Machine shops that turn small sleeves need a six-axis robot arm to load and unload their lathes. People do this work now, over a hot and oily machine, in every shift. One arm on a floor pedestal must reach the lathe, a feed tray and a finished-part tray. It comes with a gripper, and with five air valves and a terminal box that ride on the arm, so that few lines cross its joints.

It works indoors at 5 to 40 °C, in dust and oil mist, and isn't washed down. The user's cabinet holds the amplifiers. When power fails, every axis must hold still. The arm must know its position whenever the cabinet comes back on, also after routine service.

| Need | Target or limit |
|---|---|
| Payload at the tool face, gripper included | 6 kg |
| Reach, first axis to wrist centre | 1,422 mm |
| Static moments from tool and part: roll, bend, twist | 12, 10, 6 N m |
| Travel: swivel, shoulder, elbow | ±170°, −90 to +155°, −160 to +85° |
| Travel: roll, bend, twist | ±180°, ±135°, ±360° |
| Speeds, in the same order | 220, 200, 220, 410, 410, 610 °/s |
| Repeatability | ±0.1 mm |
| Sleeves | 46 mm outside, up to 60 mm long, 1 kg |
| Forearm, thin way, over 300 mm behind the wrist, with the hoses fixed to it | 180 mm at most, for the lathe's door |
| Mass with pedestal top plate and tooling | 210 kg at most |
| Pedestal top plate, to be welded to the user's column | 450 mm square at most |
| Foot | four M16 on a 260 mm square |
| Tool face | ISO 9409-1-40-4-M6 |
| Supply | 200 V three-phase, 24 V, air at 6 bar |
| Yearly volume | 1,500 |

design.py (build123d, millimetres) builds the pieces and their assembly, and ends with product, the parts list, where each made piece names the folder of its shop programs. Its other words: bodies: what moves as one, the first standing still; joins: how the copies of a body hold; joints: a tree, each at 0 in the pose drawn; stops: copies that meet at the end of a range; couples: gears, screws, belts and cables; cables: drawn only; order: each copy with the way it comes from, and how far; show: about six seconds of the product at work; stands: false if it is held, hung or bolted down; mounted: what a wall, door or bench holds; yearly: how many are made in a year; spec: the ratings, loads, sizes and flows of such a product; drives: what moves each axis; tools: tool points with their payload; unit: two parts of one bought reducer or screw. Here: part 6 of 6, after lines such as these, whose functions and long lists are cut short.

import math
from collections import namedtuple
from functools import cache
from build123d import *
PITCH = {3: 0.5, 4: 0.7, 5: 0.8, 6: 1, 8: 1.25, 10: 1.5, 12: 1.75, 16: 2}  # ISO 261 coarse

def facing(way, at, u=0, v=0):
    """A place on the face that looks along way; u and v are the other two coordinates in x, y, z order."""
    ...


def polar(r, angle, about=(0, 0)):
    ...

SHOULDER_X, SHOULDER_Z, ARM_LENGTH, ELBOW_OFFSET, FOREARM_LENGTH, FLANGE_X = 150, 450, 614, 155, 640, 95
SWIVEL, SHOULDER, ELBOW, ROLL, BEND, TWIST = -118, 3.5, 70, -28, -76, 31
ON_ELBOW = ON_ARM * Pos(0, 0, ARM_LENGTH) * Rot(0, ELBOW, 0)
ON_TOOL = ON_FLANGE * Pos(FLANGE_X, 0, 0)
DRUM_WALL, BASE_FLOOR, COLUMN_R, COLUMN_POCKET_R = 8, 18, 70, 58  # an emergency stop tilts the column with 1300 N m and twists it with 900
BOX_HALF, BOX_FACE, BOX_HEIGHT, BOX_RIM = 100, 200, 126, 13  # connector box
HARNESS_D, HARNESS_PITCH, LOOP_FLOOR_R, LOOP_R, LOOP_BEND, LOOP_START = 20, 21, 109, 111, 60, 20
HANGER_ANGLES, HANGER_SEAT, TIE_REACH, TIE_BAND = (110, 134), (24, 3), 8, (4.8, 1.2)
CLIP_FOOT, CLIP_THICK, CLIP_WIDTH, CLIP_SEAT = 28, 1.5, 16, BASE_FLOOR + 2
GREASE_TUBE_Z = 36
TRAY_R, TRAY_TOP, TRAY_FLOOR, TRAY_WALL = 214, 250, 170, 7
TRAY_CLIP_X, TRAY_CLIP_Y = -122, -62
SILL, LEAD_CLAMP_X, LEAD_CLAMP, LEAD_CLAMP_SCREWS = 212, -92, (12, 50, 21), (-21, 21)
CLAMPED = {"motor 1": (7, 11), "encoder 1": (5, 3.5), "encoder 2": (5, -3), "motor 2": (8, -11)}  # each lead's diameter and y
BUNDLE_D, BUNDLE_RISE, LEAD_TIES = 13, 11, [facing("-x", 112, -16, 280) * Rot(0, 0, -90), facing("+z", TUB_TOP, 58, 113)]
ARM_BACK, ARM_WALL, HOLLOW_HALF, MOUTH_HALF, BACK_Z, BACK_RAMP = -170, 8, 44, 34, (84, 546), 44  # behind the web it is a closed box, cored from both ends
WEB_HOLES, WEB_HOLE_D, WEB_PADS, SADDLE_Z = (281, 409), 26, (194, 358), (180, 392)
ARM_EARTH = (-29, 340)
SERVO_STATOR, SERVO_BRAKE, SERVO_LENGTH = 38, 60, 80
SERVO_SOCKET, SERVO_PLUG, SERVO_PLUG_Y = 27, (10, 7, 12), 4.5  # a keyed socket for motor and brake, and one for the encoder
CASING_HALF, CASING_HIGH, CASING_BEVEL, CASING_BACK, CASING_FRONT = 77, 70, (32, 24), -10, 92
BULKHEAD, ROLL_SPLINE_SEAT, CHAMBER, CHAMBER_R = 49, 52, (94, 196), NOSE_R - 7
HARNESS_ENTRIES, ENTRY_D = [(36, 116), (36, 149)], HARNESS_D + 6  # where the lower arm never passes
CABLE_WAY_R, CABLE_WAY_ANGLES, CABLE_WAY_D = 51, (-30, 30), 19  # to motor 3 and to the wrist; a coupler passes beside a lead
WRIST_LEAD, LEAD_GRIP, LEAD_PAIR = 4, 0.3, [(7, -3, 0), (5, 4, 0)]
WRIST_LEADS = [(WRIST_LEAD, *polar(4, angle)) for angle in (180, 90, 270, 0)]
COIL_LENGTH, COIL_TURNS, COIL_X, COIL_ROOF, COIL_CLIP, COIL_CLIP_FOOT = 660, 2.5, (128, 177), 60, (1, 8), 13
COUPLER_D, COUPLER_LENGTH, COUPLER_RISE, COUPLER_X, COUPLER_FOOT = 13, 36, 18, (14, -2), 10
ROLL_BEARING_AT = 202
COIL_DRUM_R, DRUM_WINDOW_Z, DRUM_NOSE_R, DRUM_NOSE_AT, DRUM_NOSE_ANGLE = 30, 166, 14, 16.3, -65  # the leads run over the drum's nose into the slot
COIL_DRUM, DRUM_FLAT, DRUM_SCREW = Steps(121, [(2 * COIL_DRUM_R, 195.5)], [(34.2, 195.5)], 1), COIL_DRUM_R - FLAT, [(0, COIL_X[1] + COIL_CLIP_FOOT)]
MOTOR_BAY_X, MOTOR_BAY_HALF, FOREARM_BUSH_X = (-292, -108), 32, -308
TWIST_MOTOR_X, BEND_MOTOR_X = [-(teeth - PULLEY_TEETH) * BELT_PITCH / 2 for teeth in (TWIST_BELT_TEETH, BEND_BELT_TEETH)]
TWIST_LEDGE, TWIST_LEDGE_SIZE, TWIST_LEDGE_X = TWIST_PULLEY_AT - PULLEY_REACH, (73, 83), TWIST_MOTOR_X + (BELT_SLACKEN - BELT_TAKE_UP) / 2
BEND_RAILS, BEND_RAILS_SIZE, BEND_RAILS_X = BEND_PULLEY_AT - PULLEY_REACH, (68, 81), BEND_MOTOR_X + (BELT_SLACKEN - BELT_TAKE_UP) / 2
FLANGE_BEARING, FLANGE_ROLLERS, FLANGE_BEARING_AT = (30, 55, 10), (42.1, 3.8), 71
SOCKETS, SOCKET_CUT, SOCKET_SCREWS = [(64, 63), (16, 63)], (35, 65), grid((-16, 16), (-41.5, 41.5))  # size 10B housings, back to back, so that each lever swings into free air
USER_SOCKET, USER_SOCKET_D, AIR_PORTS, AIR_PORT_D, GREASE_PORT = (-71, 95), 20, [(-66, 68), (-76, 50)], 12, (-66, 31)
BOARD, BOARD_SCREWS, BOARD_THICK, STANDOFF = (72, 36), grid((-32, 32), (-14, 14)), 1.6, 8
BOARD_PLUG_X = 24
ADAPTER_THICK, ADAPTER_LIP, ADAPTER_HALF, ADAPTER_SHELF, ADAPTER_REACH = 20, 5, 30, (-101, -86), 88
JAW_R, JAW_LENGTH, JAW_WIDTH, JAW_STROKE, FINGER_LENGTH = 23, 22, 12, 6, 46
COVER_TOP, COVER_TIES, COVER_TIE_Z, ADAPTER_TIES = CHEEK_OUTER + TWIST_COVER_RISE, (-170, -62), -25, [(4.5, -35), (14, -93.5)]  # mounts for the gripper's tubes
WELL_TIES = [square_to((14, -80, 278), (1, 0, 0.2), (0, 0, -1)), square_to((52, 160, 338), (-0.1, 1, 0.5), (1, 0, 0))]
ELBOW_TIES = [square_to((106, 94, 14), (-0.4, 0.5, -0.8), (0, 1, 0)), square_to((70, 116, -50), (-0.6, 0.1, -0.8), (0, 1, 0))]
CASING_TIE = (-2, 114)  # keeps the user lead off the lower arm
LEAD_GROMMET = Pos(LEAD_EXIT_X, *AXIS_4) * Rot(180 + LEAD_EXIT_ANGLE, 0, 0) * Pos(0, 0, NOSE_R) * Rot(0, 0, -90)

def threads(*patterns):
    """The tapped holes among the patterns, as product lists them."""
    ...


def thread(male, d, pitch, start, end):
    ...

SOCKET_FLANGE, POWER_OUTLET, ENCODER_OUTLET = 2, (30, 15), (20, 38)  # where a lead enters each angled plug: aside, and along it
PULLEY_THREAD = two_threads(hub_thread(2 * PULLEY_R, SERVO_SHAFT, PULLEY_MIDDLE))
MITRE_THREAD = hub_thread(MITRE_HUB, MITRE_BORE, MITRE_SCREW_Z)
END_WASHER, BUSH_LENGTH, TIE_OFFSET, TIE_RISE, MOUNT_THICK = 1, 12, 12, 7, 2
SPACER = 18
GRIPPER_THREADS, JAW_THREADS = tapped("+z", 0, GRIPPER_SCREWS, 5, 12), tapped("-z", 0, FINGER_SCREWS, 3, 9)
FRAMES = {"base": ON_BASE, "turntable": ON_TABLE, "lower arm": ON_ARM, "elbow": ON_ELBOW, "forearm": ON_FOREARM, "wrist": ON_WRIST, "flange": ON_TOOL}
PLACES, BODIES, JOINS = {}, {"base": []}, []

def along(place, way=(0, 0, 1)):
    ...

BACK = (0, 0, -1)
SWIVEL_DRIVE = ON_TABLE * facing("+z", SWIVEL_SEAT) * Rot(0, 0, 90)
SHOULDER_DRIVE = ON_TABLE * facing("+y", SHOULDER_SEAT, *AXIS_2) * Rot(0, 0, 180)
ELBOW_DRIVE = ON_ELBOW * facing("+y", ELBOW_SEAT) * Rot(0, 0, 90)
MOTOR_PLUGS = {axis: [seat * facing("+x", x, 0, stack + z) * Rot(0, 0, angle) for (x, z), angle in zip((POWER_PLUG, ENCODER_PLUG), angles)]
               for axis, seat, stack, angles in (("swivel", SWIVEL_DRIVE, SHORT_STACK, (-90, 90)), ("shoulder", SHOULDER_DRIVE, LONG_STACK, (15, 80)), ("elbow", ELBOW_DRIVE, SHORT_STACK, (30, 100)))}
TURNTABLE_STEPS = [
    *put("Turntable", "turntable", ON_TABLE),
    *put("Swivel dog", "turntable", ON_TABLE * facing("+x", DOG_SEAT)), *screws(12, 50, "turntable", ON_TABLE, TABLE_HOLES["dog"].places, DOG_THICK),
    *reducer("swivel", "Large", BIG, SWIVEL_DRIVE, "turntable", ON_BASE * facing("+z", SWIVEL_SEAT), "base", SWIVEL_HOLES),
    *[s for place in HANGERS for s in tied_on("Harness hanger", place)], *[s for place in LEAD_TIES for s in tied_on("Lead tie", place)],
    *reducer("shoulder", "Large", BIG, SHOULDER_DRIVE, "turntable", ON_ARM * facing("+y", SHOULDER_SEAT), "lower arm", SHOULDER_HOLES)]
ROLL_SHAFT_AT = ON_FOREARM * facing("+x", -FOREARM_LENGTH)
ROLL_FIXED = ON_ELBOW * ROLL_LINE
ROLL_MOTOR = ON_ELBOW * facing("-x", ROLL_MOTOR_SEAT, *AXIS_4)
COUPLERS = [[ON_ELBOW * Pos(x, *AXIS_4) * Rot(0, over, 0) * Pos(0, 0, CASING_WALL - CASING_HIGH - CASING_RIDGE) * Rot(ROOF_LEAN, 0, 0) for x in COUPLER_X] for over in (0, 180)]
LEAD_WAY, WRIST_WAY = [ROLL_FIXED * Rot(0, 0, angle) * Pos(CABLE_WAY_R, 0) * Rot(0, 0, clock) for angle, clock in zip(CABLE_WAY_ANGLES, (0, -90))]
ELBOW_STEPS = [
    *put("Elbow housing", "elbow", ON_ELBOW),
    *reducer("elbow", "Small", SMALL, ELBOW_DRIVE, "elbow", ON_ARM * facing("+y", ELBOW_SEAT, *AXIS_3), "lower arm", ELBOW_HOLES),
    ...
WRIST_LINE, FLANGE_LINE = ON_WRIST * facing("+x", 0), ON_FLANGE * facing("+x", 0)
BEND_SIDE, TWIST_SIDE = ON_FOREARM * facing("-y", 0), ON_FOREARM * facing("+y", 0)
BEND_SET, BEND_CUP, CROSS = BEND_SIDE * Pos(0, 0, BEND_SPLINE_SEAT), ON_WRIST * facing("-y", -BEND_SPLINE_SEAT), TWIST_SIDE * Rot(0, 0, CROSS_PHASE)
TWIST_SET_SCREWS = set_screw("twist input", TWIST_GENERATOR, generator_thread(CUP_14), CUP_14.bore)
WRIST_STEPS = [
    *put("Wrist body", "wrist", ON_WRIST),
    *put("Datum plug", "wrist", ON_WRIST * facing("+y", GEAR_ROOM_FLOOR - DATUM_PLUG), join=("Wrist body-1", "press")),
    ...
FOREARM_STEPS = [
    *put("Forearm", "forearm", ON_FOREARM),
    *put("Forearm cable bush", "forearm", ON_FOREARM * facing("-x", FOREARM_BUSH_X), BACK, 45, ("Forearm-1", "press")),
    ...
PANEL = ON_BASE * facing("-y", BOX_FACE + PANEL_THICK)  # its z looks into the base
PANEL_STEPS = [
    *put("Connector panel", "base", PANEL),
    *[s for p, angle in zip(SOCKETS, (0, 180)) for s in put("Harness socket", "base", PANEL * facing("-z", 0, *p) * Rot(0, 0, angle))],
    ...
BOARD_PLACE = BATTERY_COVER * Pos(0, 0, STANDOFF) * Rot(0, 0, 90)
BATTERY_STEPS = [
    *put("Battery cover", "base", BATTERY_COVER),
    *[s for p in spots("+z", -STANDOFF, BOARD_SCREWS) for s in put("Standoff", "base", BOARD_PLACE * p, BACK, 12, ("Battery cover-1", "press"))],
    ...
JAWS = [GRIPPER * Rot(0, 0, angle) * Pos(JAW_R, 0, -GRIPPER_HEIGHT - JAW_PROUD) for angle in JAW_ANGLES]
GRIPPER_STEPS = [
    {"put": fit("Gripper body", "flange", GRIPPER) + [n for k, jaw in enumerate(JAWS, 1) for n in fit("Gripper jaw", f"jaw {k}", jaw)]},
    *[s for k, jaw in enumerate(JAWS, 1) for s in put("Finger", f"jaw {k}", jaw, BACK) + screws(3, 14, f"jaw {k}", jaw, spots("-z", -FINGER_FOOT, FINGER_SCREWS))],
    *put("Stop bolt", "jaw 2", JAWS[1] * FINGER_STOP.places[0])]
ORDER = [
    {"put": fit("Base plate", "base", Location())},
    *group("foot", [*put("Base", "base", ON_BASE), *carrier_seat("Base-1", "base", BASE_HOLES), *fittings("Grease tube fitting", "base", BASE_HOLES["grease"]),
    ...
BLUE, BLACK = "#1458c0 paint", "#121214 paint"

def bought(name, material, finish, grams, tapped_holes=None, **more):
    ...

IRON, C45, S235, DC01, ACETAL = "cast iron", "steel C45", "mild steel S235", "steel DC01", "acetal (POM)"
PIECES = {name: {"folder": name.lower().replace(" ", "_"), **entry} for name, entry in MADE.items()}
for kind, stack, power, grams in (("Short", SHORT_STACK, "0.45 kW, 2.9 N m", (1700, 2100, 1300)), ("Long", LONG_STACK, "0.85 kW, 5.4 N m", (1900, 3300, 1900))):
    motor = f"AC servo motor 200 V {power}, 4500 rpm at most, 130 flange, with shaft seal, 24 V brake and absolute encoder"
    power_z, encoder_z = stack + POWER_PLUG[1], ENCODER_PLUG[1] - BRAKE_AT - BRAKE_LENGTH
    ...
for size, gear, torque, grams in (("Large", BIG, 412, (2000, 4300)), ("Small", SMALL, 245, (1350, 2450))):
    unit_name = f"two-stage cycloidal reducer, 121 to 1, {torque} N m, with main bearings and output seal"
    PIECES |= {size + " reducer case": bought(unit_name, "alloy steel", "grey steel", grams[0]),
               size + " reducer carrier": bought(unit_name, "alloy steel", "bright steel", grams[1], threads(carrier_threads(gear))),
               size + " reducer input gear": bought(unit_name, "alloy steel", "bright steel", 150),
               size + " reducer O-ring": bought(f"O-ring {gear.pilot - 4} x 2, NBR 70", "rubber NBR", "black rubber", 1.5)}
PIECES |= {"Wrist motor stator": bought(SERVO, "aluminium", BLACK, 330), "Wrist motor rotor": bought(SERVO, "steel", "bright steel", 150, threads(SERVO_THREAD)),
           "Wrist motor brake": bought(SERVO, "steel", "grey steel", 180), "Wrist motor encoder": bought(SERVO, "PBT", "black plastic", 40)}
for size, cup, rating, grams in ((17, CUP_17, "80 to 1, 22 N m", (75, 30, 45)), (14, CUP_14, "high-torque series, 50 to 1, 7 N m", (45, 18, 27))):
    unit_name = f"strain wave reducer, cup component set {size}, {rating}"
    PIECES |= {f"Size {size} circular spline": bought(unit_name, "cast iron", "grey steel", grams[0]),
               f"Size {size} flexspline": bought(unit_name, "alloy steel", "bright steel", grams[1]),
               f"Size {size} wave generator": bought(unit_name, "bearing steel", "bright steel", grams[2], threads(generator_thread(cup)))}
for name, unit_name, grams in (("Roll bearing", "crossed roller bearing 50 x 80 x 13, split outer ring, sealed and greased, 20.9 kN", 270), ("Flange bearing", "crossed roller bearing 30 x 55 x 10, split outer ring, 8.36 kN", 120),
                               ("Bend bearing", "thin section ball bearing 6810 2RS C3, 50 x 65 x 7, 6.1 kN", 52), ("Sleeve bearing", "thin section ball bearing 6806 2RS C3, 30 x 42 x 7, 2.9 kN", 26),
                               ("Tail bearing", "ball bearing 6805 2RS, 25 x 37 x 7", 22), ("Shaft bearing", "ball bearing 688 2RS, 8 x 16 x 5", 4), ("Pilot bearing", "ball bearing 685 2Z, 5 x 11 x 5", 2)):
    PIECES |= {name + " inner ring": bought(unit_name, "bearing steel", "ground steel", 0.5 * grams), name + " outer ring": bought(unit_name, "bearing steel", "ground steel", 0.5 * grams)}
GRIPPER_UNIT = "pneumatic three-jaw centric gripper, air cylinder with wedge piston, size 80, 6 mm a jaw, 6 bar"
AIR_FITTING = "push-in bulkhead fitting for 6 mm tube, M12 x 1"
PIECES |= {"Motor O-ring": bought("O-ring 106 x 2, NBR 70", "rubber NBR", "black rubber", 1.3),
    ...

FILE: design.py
           "Earth lug": bought("bare ring terminal 6 mm2, M6", "copper, tinned", "tin", 1.6),
           "Tube tie": bought("self-adhesive tie mount 13 x 13 with cable tie", "PA6", "white plastic", 0.8),
           "Motor key": bought("parallel key DIN 6885 A 6 x 6 x 16", C45, "bright steel", 4),
           "Power plug": bought("angled circular motor plug, keyed, 6 poles, 250 V 20 A", "zinc", BLACK, 70, thread(False, 20, 1, [0, 0, 0], [0, 0, 7.5])),
           "Encoder plug": bought("angled circular encoder plug, keyed, 10 poles", "zinc", "#3a3b3e paint", 45, thread(False, 16, 1, [0, 0, 0], [0, 0, 7.5])),
           "Tail seal": bought("shaft seal 25 x 40 x 7, NBR", "rubber NBR", "black rubber", 8), "Nose seal": bought("shaft seal 58 x 72 x 8, NBR", "rubber NBR", "black rubber", 18),
           "Flange seal": bought("shaft seal 50 x 58 x 4, NBR", "rubber NBR", "black rubber", 5),
           "Pulley": bought("timing pulley HTD 3M, 24 teeth, 6 mm belt, bore 8, hubless, for two set screws", "aluminium", "aluminium", 9, threads(PULLEY_THREAD)),
           "Twist belt": bought("timing belt round-tooth 3 mm, 6 wide, endless, 363 long, 121 teeth", "rubber", "black rubber", 5, flexible=True),
           "Bend belt": bought("timing belt round-tooth 3 mm, 6 wide, endless, 513 long, 171 teeth", "rubber", "black rubber", 7, flexible=True),
           "Mitre gear": bought("mitre bevel gear, module 1, 20 teeth, bore 6, case-hardened", "alloy steel", "blackened steel", 18, threads(MITRE_THREAD)),
           "Grease nipple": bought("grease nipple DIN 71412 A M6 x 1", "steel", "zinc steel", 3, thread(True, 6, 1, [0, 0, 0], [0, 0, -5.5])),
           "Screw plug": bought("slotted screw plug M12", "steel", BLUE, 21, thread(True, 12, PITCH[12], [0, 0, 0], [0, 0, -10])),
           "Grease plug": {"bought": "ISO4026 M6x6"}, "Wrist grease plug": {"bought": "ISO4026 M6x6"}, "Swivel grease plug": {"bought": "ISO4026 M12x12"},
           "Stop pad": bought("buffer pad 28 x 14 x 10, polyurethane 95 Shore A", "polyurethane rubber", "black rubber", 5),
           "Swivel buffer": bought("buffer pad 30 x 18 x 10, polyurethane 95 Shore A", "polyurethane rubber", "black rubber", 9),
           "Harness grommet": bought("slit strain-relief grommet for a 26 hole, grips 20", "rubber NBR", "black rubber", 5),
           "Lead grommet": bought("slit strain-relief grommet for a 20 hole, grips and seals one of 7 and one of 5", "rubber NBR", "black rubber", 4),
           "Harness socket": bought("rectangular connector, size 10B panel housing with lever and coded insert, 42 poles and earth, 250 V 10 A", "aluminium", "grey paint", 150),
           "User socket": bought("circular panel socket, keyed, 17 poles", "zinc", "zinc steel", 35),
           "Air bulkhead": bought(AIR_FITTING, "brass", "nickel", 20, thread(True, 12, 1, [0, 0, 0], [0, 0, -16])),
           "Bulkhead nut": bought("panel nut M12 x 1", "brass", "nickel", 3, thread(False, 12, 1, [0, 0, 0], [0, 0, 4])),
           "Standoff": {"bought": "STANDOFF M3x8"},
           "Board spacer": bought("hexagon standoff M3 x 18, male and female", "brass", "nickel", 4, thread(True, 3, 0.5, [0, 0, 0], [0, 0, -6]) + thread(False, 3, 0.5, [0, 0, SPACER], [0, 0, SPACER - 8])),
           "Battery pack": bought("encoder battery pack, primary lithium 3.6 V 4 Ah, fused, with lead and plug", "ABS", "black plastic", 55),
           "Junction box": bought("junction box 100 x 104 x 54 with lid and terminals", "PP", "#b9bab5 plastic", 190),
           "Valve terminal": bought("valve terminal, five solenoid valves 24 V 1 W", "aluminium", "#a9aba8 plastic", 750),
           "Gripper body": bought(GRIPPER_UNIT, "aluminium", "#4d4429 paint", 700, threads(GRIPPER_THREADS)),
           "Gripper jaw": bought(GRIPPER_UNIT, "steel", "blackened steel", 30, threads(JAW_THREADS)),
           "Dowel": {"bought": "ISO2338 6x14"}, "Set screw": {"bought": "ISO4026 M3x4"}, "Sunk screw": {"bought": "ISO10642 M5x12"},
           "Diamond pin": bought("diamond locating pin 6 x 14, hardened and ground, shank p6", "steel", "bright steel", 3),
           "Carrier dowel": bought("diamond locating pin 10 x 24, hardened and ground, shank p6", "steel", "bright steel", 12),
           "Stop bolt": {"bought": "ISO4017 M5x45", "finish": "zinc steel"},
           "Foot washer": {"bought": "ISO7089 M16", "finish": "blackened steel"}}
PAINTED_OVER = ("Screw M5x12", "Screw M5x14", "Screw M5x16", "Screw M5x20", "Screw M4x8")
PIECES |= {name: {"bought": "ISO4762 " + name[6:], "finish": BLUE if name in PAINTED_OVER else "zinc steel" if name == "Screw M3x8" else "blackened steel"} for name in PLACES if name.startswith("Screw M")}


def hinge(name, on, moves, place, way=(0, 0, 1), limits=None, posed=0):
    return {"name": name, "type": "hinge", "on": on, "moves": moves, "at": list(place.position), "axis": along(place, way),
            **({"range": [limit - posed for limit in limits]} if limits else {})}


def cable(d, *runs, finish="black rubber"):
    """runs: a body, or (body, place), each followed by points in its frame."""
    points = []
    for item in runs:
        if isinstance(item, str) or isinstance(item[0], str):
            body, frame = (item, FRAMES[item]) if isinstance(item, str) else item
        else:
            points.append((body, (frame * Pos(*item)).position))
    ways = [(b[1] - a[1]).normalized() / (b[1] - a[1]).length for a, b in zip(points, points[1:])]
    return {"d": d, "finish": finish, "through": [[body, list(p), list((a + b).normalized())] for (body, p), a, b in zip(points, ways[:1] + ways, ways + ways[-1:])]}


def harness(side, entry):
    """From the base's clip, in a rolling loop round the column, through the tray and up the lower arm's back into the elbow."""
    u, lift = side * HARNESS_PITCH / 2, HARNESS_D / 2
    low, high, floor, x, back = LOOP_FLOOR_R + u, LOOP_R + u, BASE_FLOOR + lift, TRAY_CLIP_X - u, ARM_BACK - lift
    turn_at = SWIVEL / 2 - 71  # the bend travels half as far as the swivel
    bend = [(*polar(low + (high - low) * k / 6, turn_at - math.degrees(polar(LOOP_BEND, 30 * k)[1] / (low + 1))), floor + LOOP_BEND - polar(LOOP_BEND, 30 * k)[0]) for k in range(7)]
    return cable(HARNESS_D, "base", *[(*polar(low, LOOP_START + angle), CLIP_SEAT + lift) for angle in (SLEEVE_END, 5, -8)],
                 *[(*polar(low, angle), floor) for angle in range(-10, -125, -22)], *bend,
                 "turntable", *[(*polar(high, angle), floor + 2 * LOOP_BEND) for angle in (94, HANGER_ANGLES[0], sum(HANGER_ANGLES) / 2, HANGER_ANGLES[1])], (*polar(high + 3.5, 157), 148), (*polar(high + 12, 177), 161),
                 *[(x, y, TRAY_FLOOR + lift) for y in (-44, TRAY_CLIP_Y - 8)],
                 (-105 - 0.6 * u, -122 - 0.5 * u, 189 + 0.65 * u), (-54 - 0.3 * u, -149, 205 + u), (-2 - 0.7 * u, -152, 233 + 0.75 * u), (36 - 0.85 * u, -154, 281 + 0.55 * u), (80 - 0.85 * u, -168, 350 + 0.55 * u),
                 "lower arm", (-u + 2, back - 10, -24 + 0.35 * u), (-u + 4, back - 4, 56), (-u, back, 110), *[(-u, back, at + way) for at in SADDLE_Z for way in (-12, 12)], (-u, back - 1, 450),
                 (-u - 3, back - 8, 488), (-1.3 * u, back - 32 + 0.4 * u, 527), (22 - 1.9 * u, back - 57 + 0.8 * u, 562),
                 "elbow", (41 - 1.2 * u, -244 + 0.8 * u, 52 - 2.1 * u), (36 - 1.7 * u, -222 + 0.6 * u, 99 - 2.2 * u), (37 - 1.5 * u, -181 + 0.4 * u, 129 - 1.9 * u),
                 (entry[0] - 0.7 * u, -139, entry[1] + 4), *[(entry[0], y, entry[1]) for y in (-92, -66)])


def from_panel(x, z):
    return ["base", *[(x, BOX_FACE - depth, z) for depth in (9, 15)]]


def service_loop(d, port, side, u, v, *points, **finish):
    """From the panel, in a loop, into the power (1) or signal (-1) sleeve, u and v off its middle."""
    mouth = [(*polar(LOOP_FLOOR_R + side * HARNESS_PITCH / 2 + u, LOOP_START + SLEEVE_END + angle), CLIP_SEAT + HARNESS_D / 2 + v) for angle in (1, -3)]
    return cable(d, *from_panel(*port), *points, *mouth, **finish)


def in_tie(body, tie, u, v=0):
    return [(body, FRAMES[body] * tie), (u, v, -2), (u, v, 2), body]


def in_mount(k, u, v=0):
    return in_tie("turntable", LEAD_TIES[k] * facing("+y", TIE_REACH, 0, BUNDLE_RISE), u, v)


def to_motor(body, axis, k):
    """The end of a lead in a main motor's power (0) or encoder (1) plug."""
    aside, z = (POWER_OUTLET, ENCODER_OUTLET)[k]
    return [(body, MOTOR_PLUGS[axis][k]), (0, aside + 1, z), (0, aside - 2, z)]


def branch(name, side, in_tray, *points):
    """A lead that leaves a sleeve behind the tray's clip, and loops back over it and through the clamp into the motors' well."""
    d, y = CLAMPED[name]
    start = [(TRAY_CLIP_X - side * HARNESS_PITCH / 2 - math.copysign(d / 2, y), TRAY_CLIP_Y - past, TRAY_FLOOR + HARNESS_D + 1 - d) for past in (6, 10)]
    return cable(d, "turntable", *start, *in_tray, *[(LEAD_CLAMP_X + way * LEAD_CLAMP[0] / 2, y, SILL + LEAD_CLAMP[2] / 2) for way in (-0.7, -0.2, 0.3)], *points)


def coupled(place, before, *after):
    """The leads that a coupler in the elbow's casing joins, each as its diameter and its points."""
    def end(side, u=0):
        return [("elbow", place), *[(u, side * (COUPLER_LENGTH / 2 + out), COUPLER_RISE) for out in (-1, 2)[::side]]]

    return [cable(before[0], "elbow", *before[1:], *end(-1)), *[cable(d, *end(1, (k - (len(after) - 1) / 2) * d), "elbow", *points) for k, (d, *points) in enumerate(after)]]


def to_elbow_motor(k, in_casing, in_nose, outside, last):
    """Motor 3's power (0) or encoder (1) lead: through its bush in the bulkhead, the nose cover's grommet and two ties."""
    d, u, v = LEAD_PAIR[k]
    return [d, *in_casing, ("elbow", LEAD_WAY), *[(u, v, x) for x in (BULKHEAD, 54, 64, 86)], "elbow", *in_nose, ("elbow", ON_ELBOW * LEAD_GROMMET), *[(u, v, out) for out in (-3, 0, 5, 8)],
            "elbow", *outside, *[p for tie in ELBOW_TIES for p in in_tie("elbow", tie, u)], *last, *to_motor("elbow", "elbow", k)]

def to_wrist(k, *in_slot):
    """One of the wrist's four leads: through the bulkhead's bush to the roof's clip, in the coil to the drum's, and down the roll shaft's bore."""
    (d, u, v), (rear, front) = WRIST_LEADS[k], COIL_X
    w, first, last, entry = (k - 1.5) * d, COIL_ROOF - d / 2, COIL_DRUM_R + d / 2, rear - CHAMBER[0]
    wound, eased = 360 * COIL_TURNS + ROLL, 180  # over half a turn at each end the coil eases to its clip
    r = (math.degrees(COIL_LENGTH) - (first + last) * eased / 2) / (wound - eased)

    def share(angle):
        return (1 + math.cos(math.pi * min(angle / eased, 1))) / 2

    quarter = [polar(entry + w, angle) for angle in (30, 60, 90)]
    return [("elbow", WRIST_WAY), *[(u, v, x) for x in (BULKHEAD, 54, 64)], (w, 0, CHAMBER[0]), ("elbow", ROLL_FIXED),
            *[(*polar(CABLE_WAY_R + (entry - across) / 7, CABLE_WAY_ANGLES[1] + math.degrees((entry - across) / CABLE_WAY_R)), CHAMBER[0] + on) for across, on in quarter],
            *[(*polar(first, angle), rear + w) for angle in (84, 92)],
            *[item for a in (wound * n / 24 for n in range(1, 24))
              for item in (("elbow" if a < wound / 2 else "forearm", ROLL_FIXED), (*polar(r + (first - r) * share(a) + (last - r) * share(wound - a), 90 + a), rear + (front - rear) * a / wound + w))],
            ("forearm", ROLL_SHAFT_AT), *[(way, -DRUM_FLAT - d / 2, front + w) for way in (-3, 3)],
            *[(*polar(DRUM_NOSE_R + d / 2, DRUM_NOSE_ANGLE + angle, polar(DRUM_NOSE_AT, DRUM_NOSE_ANGLE)), front + w) for angle in (0, 35, 70)], *in_slot,
            *[(u, v, FOREARM_LENGTH + FOREARM_BUSH_X - back) for back in (40, BUSH_LENGTH + 2, BUSH_LENGTH, 2, 0)], "forearm"]


def past_bend_motor(side):
    return [(-282, 1, 9 * side), (-250, 2, 32 * side), (-226, 2, 36 * side), (-204, 2, 34 * side), (-184, 0, 24 * side), (-179, -7, 9 * side)]


def to_plug(seat, side):
    """The end of a lead in a wrist motor's power (1) or encoder (-1) plug."""
    return [seat, *[(-SERVO_SOCKET - 6, side * SERVO_PLUG_Y, SERVO_BRAKE + rise) for rise in (-2, 2)]]


SLEEVE_END, TAIL_D = 12, 12  # the sleeves end so many degrees before the base's clip; from there the bare cores go on to each socket as a laced tail
BEND_MOTOR, TWIST_MOTOR = ("forearm", PLACES["Wrist motor stator"][1]), ("forearm", PLACES["Wrist motor stator"][2])
# Supplies, all from the cabinet through the base's sockets; it fuses each rail, and its stop circuit opens the motor contactors and the brake supply together:
#   motor rail, three-phase 200 V, 1.5 kVA: power harness, 2 mm2 for motor 2 (17 A peak), 1.25 mm2 for motors 1 and 3 (11 A peak), all on two poles a phase, and 0.3 mm2 for motors 4 to 6 (2.8 A peak)
#   brake rail, 24 V, 2.1 A: power harness, one pair to each brake, in its motor's lead
#   encoder rail, 5 V, 1 A: signal harness, with a serial pair to each encoder; the battery board adds 3.6 V, 0.2 mA while the cabinet is off
#   user rail, 24 V, 1 A, and air at 6 bar: user socket and bulkheads, in the signal harness' sleeve, to the junction box, valves and gripper
#   earth: from the power socket, which bonds the panel, to studs in base and lower arm, and in each motor's lead to the link that carries it
# Amplifiers 1 to 6 in the cabinet drive motors 1 to 6 and read their encoders.
# The power sleeve holds the leads of motors 1 to 4 (7, 8, 7 and 4 mm), of motors 5 and 6 together (6) and the earth (3.5).
# The signal sleeve holds those of encoders 1 to 4 (5, 5, 5 and 4), of encoders 5 and 6 together (6), the user lead (7) and two air tubes (6).
# The harness is laid in from the base, small ends first; motor 3's leads and the wrist's cables are coupled to it in the elbow, and are renewed by themselves.
# All that ends on the base's panel lies in a loop, so that the panel comes 150 out for wiring, and the battery's cover 100
# A lead or tube is drawn only where it lies outside the two sleeves, and runs on unbroken inside them
AIR, EARTH = "#1b5fb0 plastic", "#7fa626 plastic"
CABLES = [
    harness(1, HARNESS_ENTRIES[0]),  # power
    harness(-1, HARNESS_ENTRIES[1]),  # signals and air
    service_loop(TAIL_D, (SOCKETS[0][0], SOCKETS[0][1] + 12), 1, 0, 0, (70, 151, 77), (72, 132, 78), (42, 77, 85), (-24, 140, 79), (32, 163, 75), (63, 141, 62), (79, 104, 44), (81, 100, 42)),  # power socket
    service_loop(TAIL_D, SOCKETS[1], -1, 3.5, 0, (5, 135, 68), (5, 133, 68), (35, 89, 51), (80, 139, 27), (47, 182, 48), (-4, 132, 45), (19, 97, 38), (55, 80, 32)),  # encoder socket
    service_loop(7, USER_SOCKET, -1, -6, 0, (-72, 160, 95), (-73, 125, 96), (-58, 78, 100), (3, 137, 89), (-42, 152, 88), (-82, 116, 85), (-36, 77, 71), (5, 75, 57), (45, 70, 40)),  # user socket
    service_loop(6, AIR_PORTS[0], -1, -3, 6, (-68, 160, 68), (-70, 124, 68), (-61, 82, 66), (-6, 142, 56), (-41, 153, 63), (-82, 111, 62), (-31, 85, 55), (11, 83, 50), (51, 74, 43), finish=AIR),
    service_loop(6, AIR_PORTS[1], -1, -3, -6, (-78, 161, 50), (-79, 126, 50), (-55, 89, 48), (-12, 123, 45), (-51, 154, 49), (-81, 113, 39), (-48, 95, 24), (16, 107, 28), (56, 74, 22), finish=AIR),
    cable(3, ("base", BOARD_PLACE), (-13, 9, BOARD_THICK + SPACER + 1), (-18, 5, 16), (-BOARD_PLUG_X + 1, 1, 9), (-BOARD_PLUG_X, 0, BOARD_THICK + 1)),  # battery to its board
    cable(3, ("base", BOARD_PLACE), *[(BOARD_PLUG_X, 0, BOARD_THICK + rise) for rise in (1, 3)], "base", (-19, 181, 85), (3, 177, 84), (2, 147, 95), (-19, 119, 102), (13, 86, 106), (22, 144, 94), (14, 164, 90), *from_panel(SOCKETS[1][0] - 8, 88)[:0:-1]),  # board to the encoder socket
    cable(6, *from_panel(*GREASE_PORT), (-68, 159, 32), (-70, 133, 34), (-63, 96, 37), (2, 139, 29), (-46, 168, 25), (-75, 129, 23), (-43, 102, 28), (-26, 94, 31), *[(0, y, GREASE_TUBE_Z) for y in (72, 50, 22)],
          (0, 6.5, GREASE_TUBE_Z + 6.5), (0, 0, 58), (0, 0, 64), finish="white plastic"),  # grease from the panel to the underside of reducer 1
    cable(3.5, *from_panel(SOCKETS[0][0] - 8, 36), (65, 157, 29), (72, 138, 24), (45, 94, 22), (28, 135, 22), (30, 154, 21), (19, 196, 21), (-8, 151, 22), (-5, 138, 21), (0, 118, 20.6), (0, 110, 20.6), finish=EARTH),  # earth of the base
    cable(3.5, "lower arm", *[(ARM_EARTH[0], ARM_BACK - 2.6, ARM_EARTH[1] + way) for way in (12, 20)], (-22, ARM_BACK - 6, 374), (-12, ARM_BACK - 9, 386), finish=EARTH),  # earth of the lower arm
    branch("motor 1", 1, [(-133, -122, 212), (-140, -70, 243), (-141, -60, 242), (-131, -1, 234)], (-69, 21, 231), (-64, 32, 238), (-63, 42, 243), *to_motor("turntable", "swivel", 0)),  # with its brake
    branch("encoder 1", -1, [(-127, -107, 209), (-160, -78, 242), (-156, -19, 236), (-123, 0, 225)], (-61, -17, 241), (-58, -25, 247), (-55, -33, 252), (-50, -41, 256), *in_tie("turntable", WELL_TIES[0], 3, 2.5), (60, -48, 282), *in_mount(0, 3, -2.5),
           (86, 40, 297), (58, 71, 315), *to_motor("turntable", "swivel", 1)),
    branch("motor 2", 1, [(-89, -165, 195), (-109, -69, 242), (-116, -61, 241), (-121, -52, 239)], (-74, -15, 227), (-60, -33, 245), (-57, -49, 256), (-32, -79, 276), *in_tie("turntable", WELL_TIES[0], -2.5), (96, -34, 275), *in_mount(0, -2.5),
           (89, 45, 285), (58, 95, 328), *in_mount(1, -2.5), *in_tie("turntable", WELL_TIES[1], -2.5), (51, 193, 373), (64, 177, 426), *to_motor("turntable", "shoulder", 0)),  # with its brake
    branch("encoder 2", -1, [(-114, -102, 192), (-160, -75, 232), (-147, -21, 230), (-114, -5, 224)], (-80, -5, 221), (-60, -57, 224), (-51, -71, 234), *in_tie("turntable", WELL_TIES[0], 3, -2.5), (71, -78, 276), *in_mount(0, 3, 2.5),
           (96, 42, 299), (69, 89, 325), *in_mount(1, 4), *in_tie("turntable", WELL_TIES[1], 4), (60, 191, 374), (64, 196, 404), *to_motor("turntable", "shoulder", 1)),
    *coupled(COUPLERS[0][0], [7, (33, -67, 113), (24, -50, 110)], to_elbow_motor(0, [(22, 38, 117), (28, 42, 122)], [(102, 34, 129), (115, 26, 122)], [(122, 52, 52)], [(47, 111, -72)])),  # motor 3 and its brake
    *coupled(COUPLERS[0][1], [5, (33, -67, 145), (26, -55, 132), (7, -39, 112)], to_elbow_motor(1, [(7, 41, 115), (31, 50, 124)], [(103, 40, 125), (112, 34, 121)], [(122, 56, 57)], [(51, 124, -72)])),  # encoder 3
    cable(4, "elbow", (31, -67, 119), (22, -58, 127), (4, -43, 140), *to_plug(("elbow", ROLL_MOTOR), 1)),  # motor 4 and its brake
    cable(4, "elbow", (31, -67, 150), (22, -48, 154), (0, -37, 159), *to_plug(("elbow", ROLL_MOTOR), -1)),  # encoder 4
    *coupled(COUPLERS[1][0], [6, (39, -67, 120), (37, -62, 137), (33, -56, 161), (25, -48, 183)],
             [WRIST_LEAD, (30, 39, 190), (34, 40, 188), *to_wrist(0, (17, -1, 170), (-6, 3, 188), (-6, 1, 201)), (-281, -11, -2), (-280, -11, -2), *to_plug(BEND_MOTOR, 1)],  # motor 5 and its brake
             [WRIST_LEAD, (20, 40, 193), (35, 46, 186), *to_wrist(1, (15, 1, 175), (2, 6, 185), (-5, 4, 214)), *past_bend_motor(1), *to_plug(TWIST_MOTOR, 1)]),  # motor 6 and its brake
    *coupled(COUPLERS[1][1], [6, (35, -67, 153), (21, -55, 168), (8, -46, 186)],
             [WRIST_LEAD, (15, 39, 189), (29, 41, 183), *to_wrist(2, (11, 1, 182), (3, 2, 188), (-3, -4, 213)), *past_bend_motor(-1), *to_plug(TWIST_MOTOR, -1)],  # encoder 6
             [WRIST_LEAD, (7, 42, 191), (28, 47, 181), *to_wrist(3, (21, -7, 183), (6, 3, 191), (0, 2, 213)), (-281, -9, 2), (-280, -9, 2), *to_plug(BEND_MOTOR, -1)]),  # encoder 5
    cable(7, "elbow", (38, -130, 150), (28, -100, 139), *[(CASING_TIE[0] + way, -CASING_HALF - TIE_RISE, CASING_TIE[1] + TIE_OFFSET) for way in (4, -4)],
          (-34, -87, 138), (-42, -89, 172), (-30, -86, 232), (-22, -64, 257), (-22, -46, 258), finish="grey rubber"),  # user wires to the junction box
    *[cable(6, "elbow", (42 + 5 * k, -134, 157 - 3 * k), (46 + 8 * k, -104, 170 - 4 * k), (70 + 9 * k, -94, 214), (x - 4, -76, 249), (x, -56, 253), (x, -48, 253), finish=AIR)
      for k, x in enumerate((106, 117))],  # air to the valves, and their pilot air
    cable(5, "elbow", (26, -46, 258), (28, -66, 259), (56, -80, 266), (80, -66, 274), (82, -52, 274), finish="grey rubber"),  # valve coils
    *[cable(6, "elbow", (150 - 22 * k, -48, 253), (150 - 22 * k, -88, 251), (172 - 8 * k, -116 - 7 * k, 236), (204 + 7 * k, -90, 228), (218 + 7 * k, -10, 232),
            "forearm", (-372, 26 + 6 * k, 56), (-306, 68, 32 - 7 * k), (-246, 72, -12 - 7 * k),
            *[(x + way, COVER_TOP + TIE_RISE, COVER_TIE_Z - TIE_OFFSET + 3.2 - 6.4 * k) for x in COVER_TIES for way in (-5, 5)], (-28 + 7 * k, 72, -12), (-48 + 7 * k, 73, 30),
            "flange", (4, 44, 62 + 6 * k), (26 + 6 * k, 38, 26), *[(x + TIE_OFFSET - 3.2 + 6.4 * k, ADAPTER_HALF + TIE_RISE, z + way) for x, z in ADAPTER_TIES for way in (3, -3)],
            (34 + 5 * k, 45, -120 + 4 * k), (68, 46, -128 + 6 * k), (99, 37, -125 + 8 * k), (106, 18, -122 + 8 * k), (93, 2, -119 + 8 * k), (78, 0, -119 + 8 * k), finish=finish)
      for k, finish in enumerate(("black rubber", AIR))],  # air to open and to close the gripper; the tubes slide in their ties, and with this tool the cell keeps the twist to half a turn either way
]

product = {
    "name": "Six-axis handling robot, 6 kg, 1422 mm",
    "yearly": 1500,
    "pieces": PIECES,
    "bodies": BODIES,
    "joins": JOINS,  # the grommets are squeezed through their holes and held by their lips, not pressed
    "joints": [hinge("swivel", "base", "turntable", SWIVEL_DRIVE * Pos(0, 0, -57), limits=(-170, 170), posed=SWIVEL),
               hinge("shoulder", "turntable", "lower arm", SHOULDER_DRIVE * Pos(0, 0, -57), limits=(-90, 155), posed=SHOULDER),
               hinge("elbow", "lower arm", "elbow", ELBOW_DRIVE * Pos(0, 0, -55), limits=(-160, 85), posed=ELBOW),
               hinge("roll", "elbow", "forearm", ROLL_FIXED * Pos(0, 0, ROLL_BEARING_AT + 6.5), limits=(-180, 180), posed=ROLL),
               hinge("bend", "forearm", "wrist", TWIST_SIDE, limits=(-135, 135), posed=BEND),
               hinge("twist", "wrist", "flange", WRIST_LINE * Pos(0, 0, FLANGE_BEARING_AT + 5), limits=(-360, 360), posed=TWIST),
               hinge("swivel rotor", "turntable", "swivel rotor", SWIVEL_DRIVE), hinge("shoulder rotor", "turntable", "shoulder rotor", SHOULDER_DRIVE),
               hinge("elbow rotor", "elbow", "elbow rotor", ELBOW_DRIVE), hinge("roll rotor", "elbow", "roll rotor", ROLL_MOTOR, BACK),
               hinge("bend input", "forearm", "bend input", BEND_SET, BACK), hinge("bend rotor", "forearm", "bend rotor", TWIST_SIDE * Pos(BEND_MOTOR_X, 0, -BEND_RAILS)),
               hinge("twist input", "wrist", "twist input", WRIST_LINE * Pos(0, 0, 30)),
               # its bearings are in the forearm's sleeve; its turn is counted from the wrist, as the mitre gears count it
               hinge("cross shaft", "wrist", "cross shaft", TWIST_SIDE * Pos(0, 0, 35)),
               hinge("twist rotor", "forearm", "twist rotor", TWIST_SIDE * Pos(TWIST_MOTOR_X, 0, TWIST_LEDGE)),
               *[{"name": f"jaw {k}", "type": "slide", "on": "flange", "moves": f"jaw {k}", "at": list(jaw.position), "axis": along(jaw, (1, 0, 0)), "range": [-JAW_STROKE / 2, JAW_STROKE / 2]}
                 for k, jaw in enumerate(JAWS, 1)]],
    "stops": [{"joint": f"jaw {k}", "at": end * JAW_STROKE / 2, "between": [f"Gripper jaw-{k}", "Gripper body-1"]} for k in (1, 2, 3) for end in (-1, 1)],
    "couples": [{"follows": "swivel rotor", "drive": "swivel", "ratio": -121, "between": ["Large reducer input gear-1", "Large reducer carrier-1"], "unit": True},
                {"follows": "shoulder rotor", "drive": "shoulder", "ratio": 121, "between": ["Large reducer input gear-2", "Large reducer carrier-2"], "unit": True},
                {"follows": "elbow rotor", "drive": "elbow", "ratio": -121, "between": ["Small reducer input gear-1", "Small reducer carrier-1"], "unit": True},
                {"follows": "roll rotor", "drive": "roll", "ratio": -80, "between": ["Size 17 wave generator-1", "Size 17 flexspline-1"], "unit": True},
                {"follows": "bend input", "drive": "bend", "ratio": -80, "between": ["Size 17 wave generator-2", "Size 17 flexspline-2"], "unit": True},
                {"follows": "bend rotor", "drive": "bend input", "between": ["Pulley-3", "Pulley-1"], "belt": "Bend belt-1"},
                {"follows": "twist input", "drive": "twist", "ratio": -50, "between": ["Size 14 wave generator-1", "Size 14 flexspline-1"], "unit": True},
                {"follows": "cross shaft", "drive": "twist input", "ratio": -1, "between": ["Mitre gear-2", "Mitre gear-1"]},
                {"follows": "twist rotor", "drive": "cross shaft", "between": ["Pulley-4", "Pulley-2"], "belt": "Twist belt-1"}],
    "drives": [{"joint": "swivel", "by": ["Short motor stator-1", "Short motor rotor-1"], "rated": 290, "peak": 900, "speed": 220, "brake": True},
               {"joint": "shoulder", "by": ["Long motor stator-1", "Long motor rotor-1"], "rated": 412, "peak": 1029, "speed": 200, "brake": True},
               {"joint": "elbow", "by": ["Short motor stator-2", "Short motor rotor-2"], "rated": 245, "peak": 612, "speed": 220, "brake": True},
               {"joint": "roll", "by": ["Wrist motor stator-1", "Wrist motor rotor-1"], "rated": 19, "peak": 43, "speed": 410, "brake": True},
               {"joint": "bend", "by": ["Wrist motor stator-2", "Wrist motor rotor-2"], "rated": 18, "peak": 43, "speed": 410, "brake": True},
               {"joint": "twist", "by": ["Wrist motor stator-3", "Wrist motor rotor-3"], "rated": 7, "peak": 23, "speed": 610, "brake": True, "with": "bend"},
               *[{"joint": f"jaw {k}", "by": ["Gripper body-1", f"Gripper jaw-{k}"], "rated": 190, "peak": 190, "speed": 100} for k in (1, 2, 3)]],  # one piston moves all three jaws together
    "tools": [{"on": "Tool flange-1", "at": list(ON_TOOL.position), "payload_kg": 6}],
    "cables": CABLES,
    "order": ORDER,  # the harness is laid in as its clips, bushes and grommets are fitted, and each belt goes on with its motor slid forward
    "show": [{"move": {"jaw 1": 3, "jaw 2": 3, "jaw 3": 3}, "seconds": 0.3},
             {"move": {"jaw 1": 0, "jaw 2": 0, "jaw 3": 0}, "seconds": 0.3},
             {"move": {"shoulder": -12, "elbow": -30, "bend": 35}, "seconds": 1},
             {"move": {"swivel": 175, "shoulder": 22, "elbow": -75, "roll": 118, "bend": 76, "twist": -31}, "seconds": 1.8},
             {"move": {"jaw 1": 3, "jaw 2": 3, "jaw 3": 3}, "seconds": 0.4},
             {"move": {"swivel": 90, "shoulder": -20, "elbow": -60, "roll": 28, "bend": 130, "twist": 150}, "seconds": 1.2},
             {"move": {"swivel": 0, "shoulder": 0, "elbow": 0, "roll": 0, "bend": 0, "twist": 0, "jaw 1": 0, "jaw 2": 0, "jaw 3": 0}, "seconds": 1.4}],
    "stands": False,
    "mounted": ["Base plate-1"],  # it is welded to the pedestal's column, which is anchored to the floor
    "spec": {"grams": 173000,
             "volts": 200, "mates": [["Tool flange-1", "PCD 40"], ["Base-1", "holes 260"]],
             # behind each bulkhead the air goes on to the valves and the gripper in tubes, which stand among the cables
             "flows": [{"of": "air", "bar": 6, "in": list((PANEL * Pos(*p, -12)).position), "out": list((PANEL * Pos(*p, 15)).position), "bore": 4} for p in AIR_PORTS]},
}
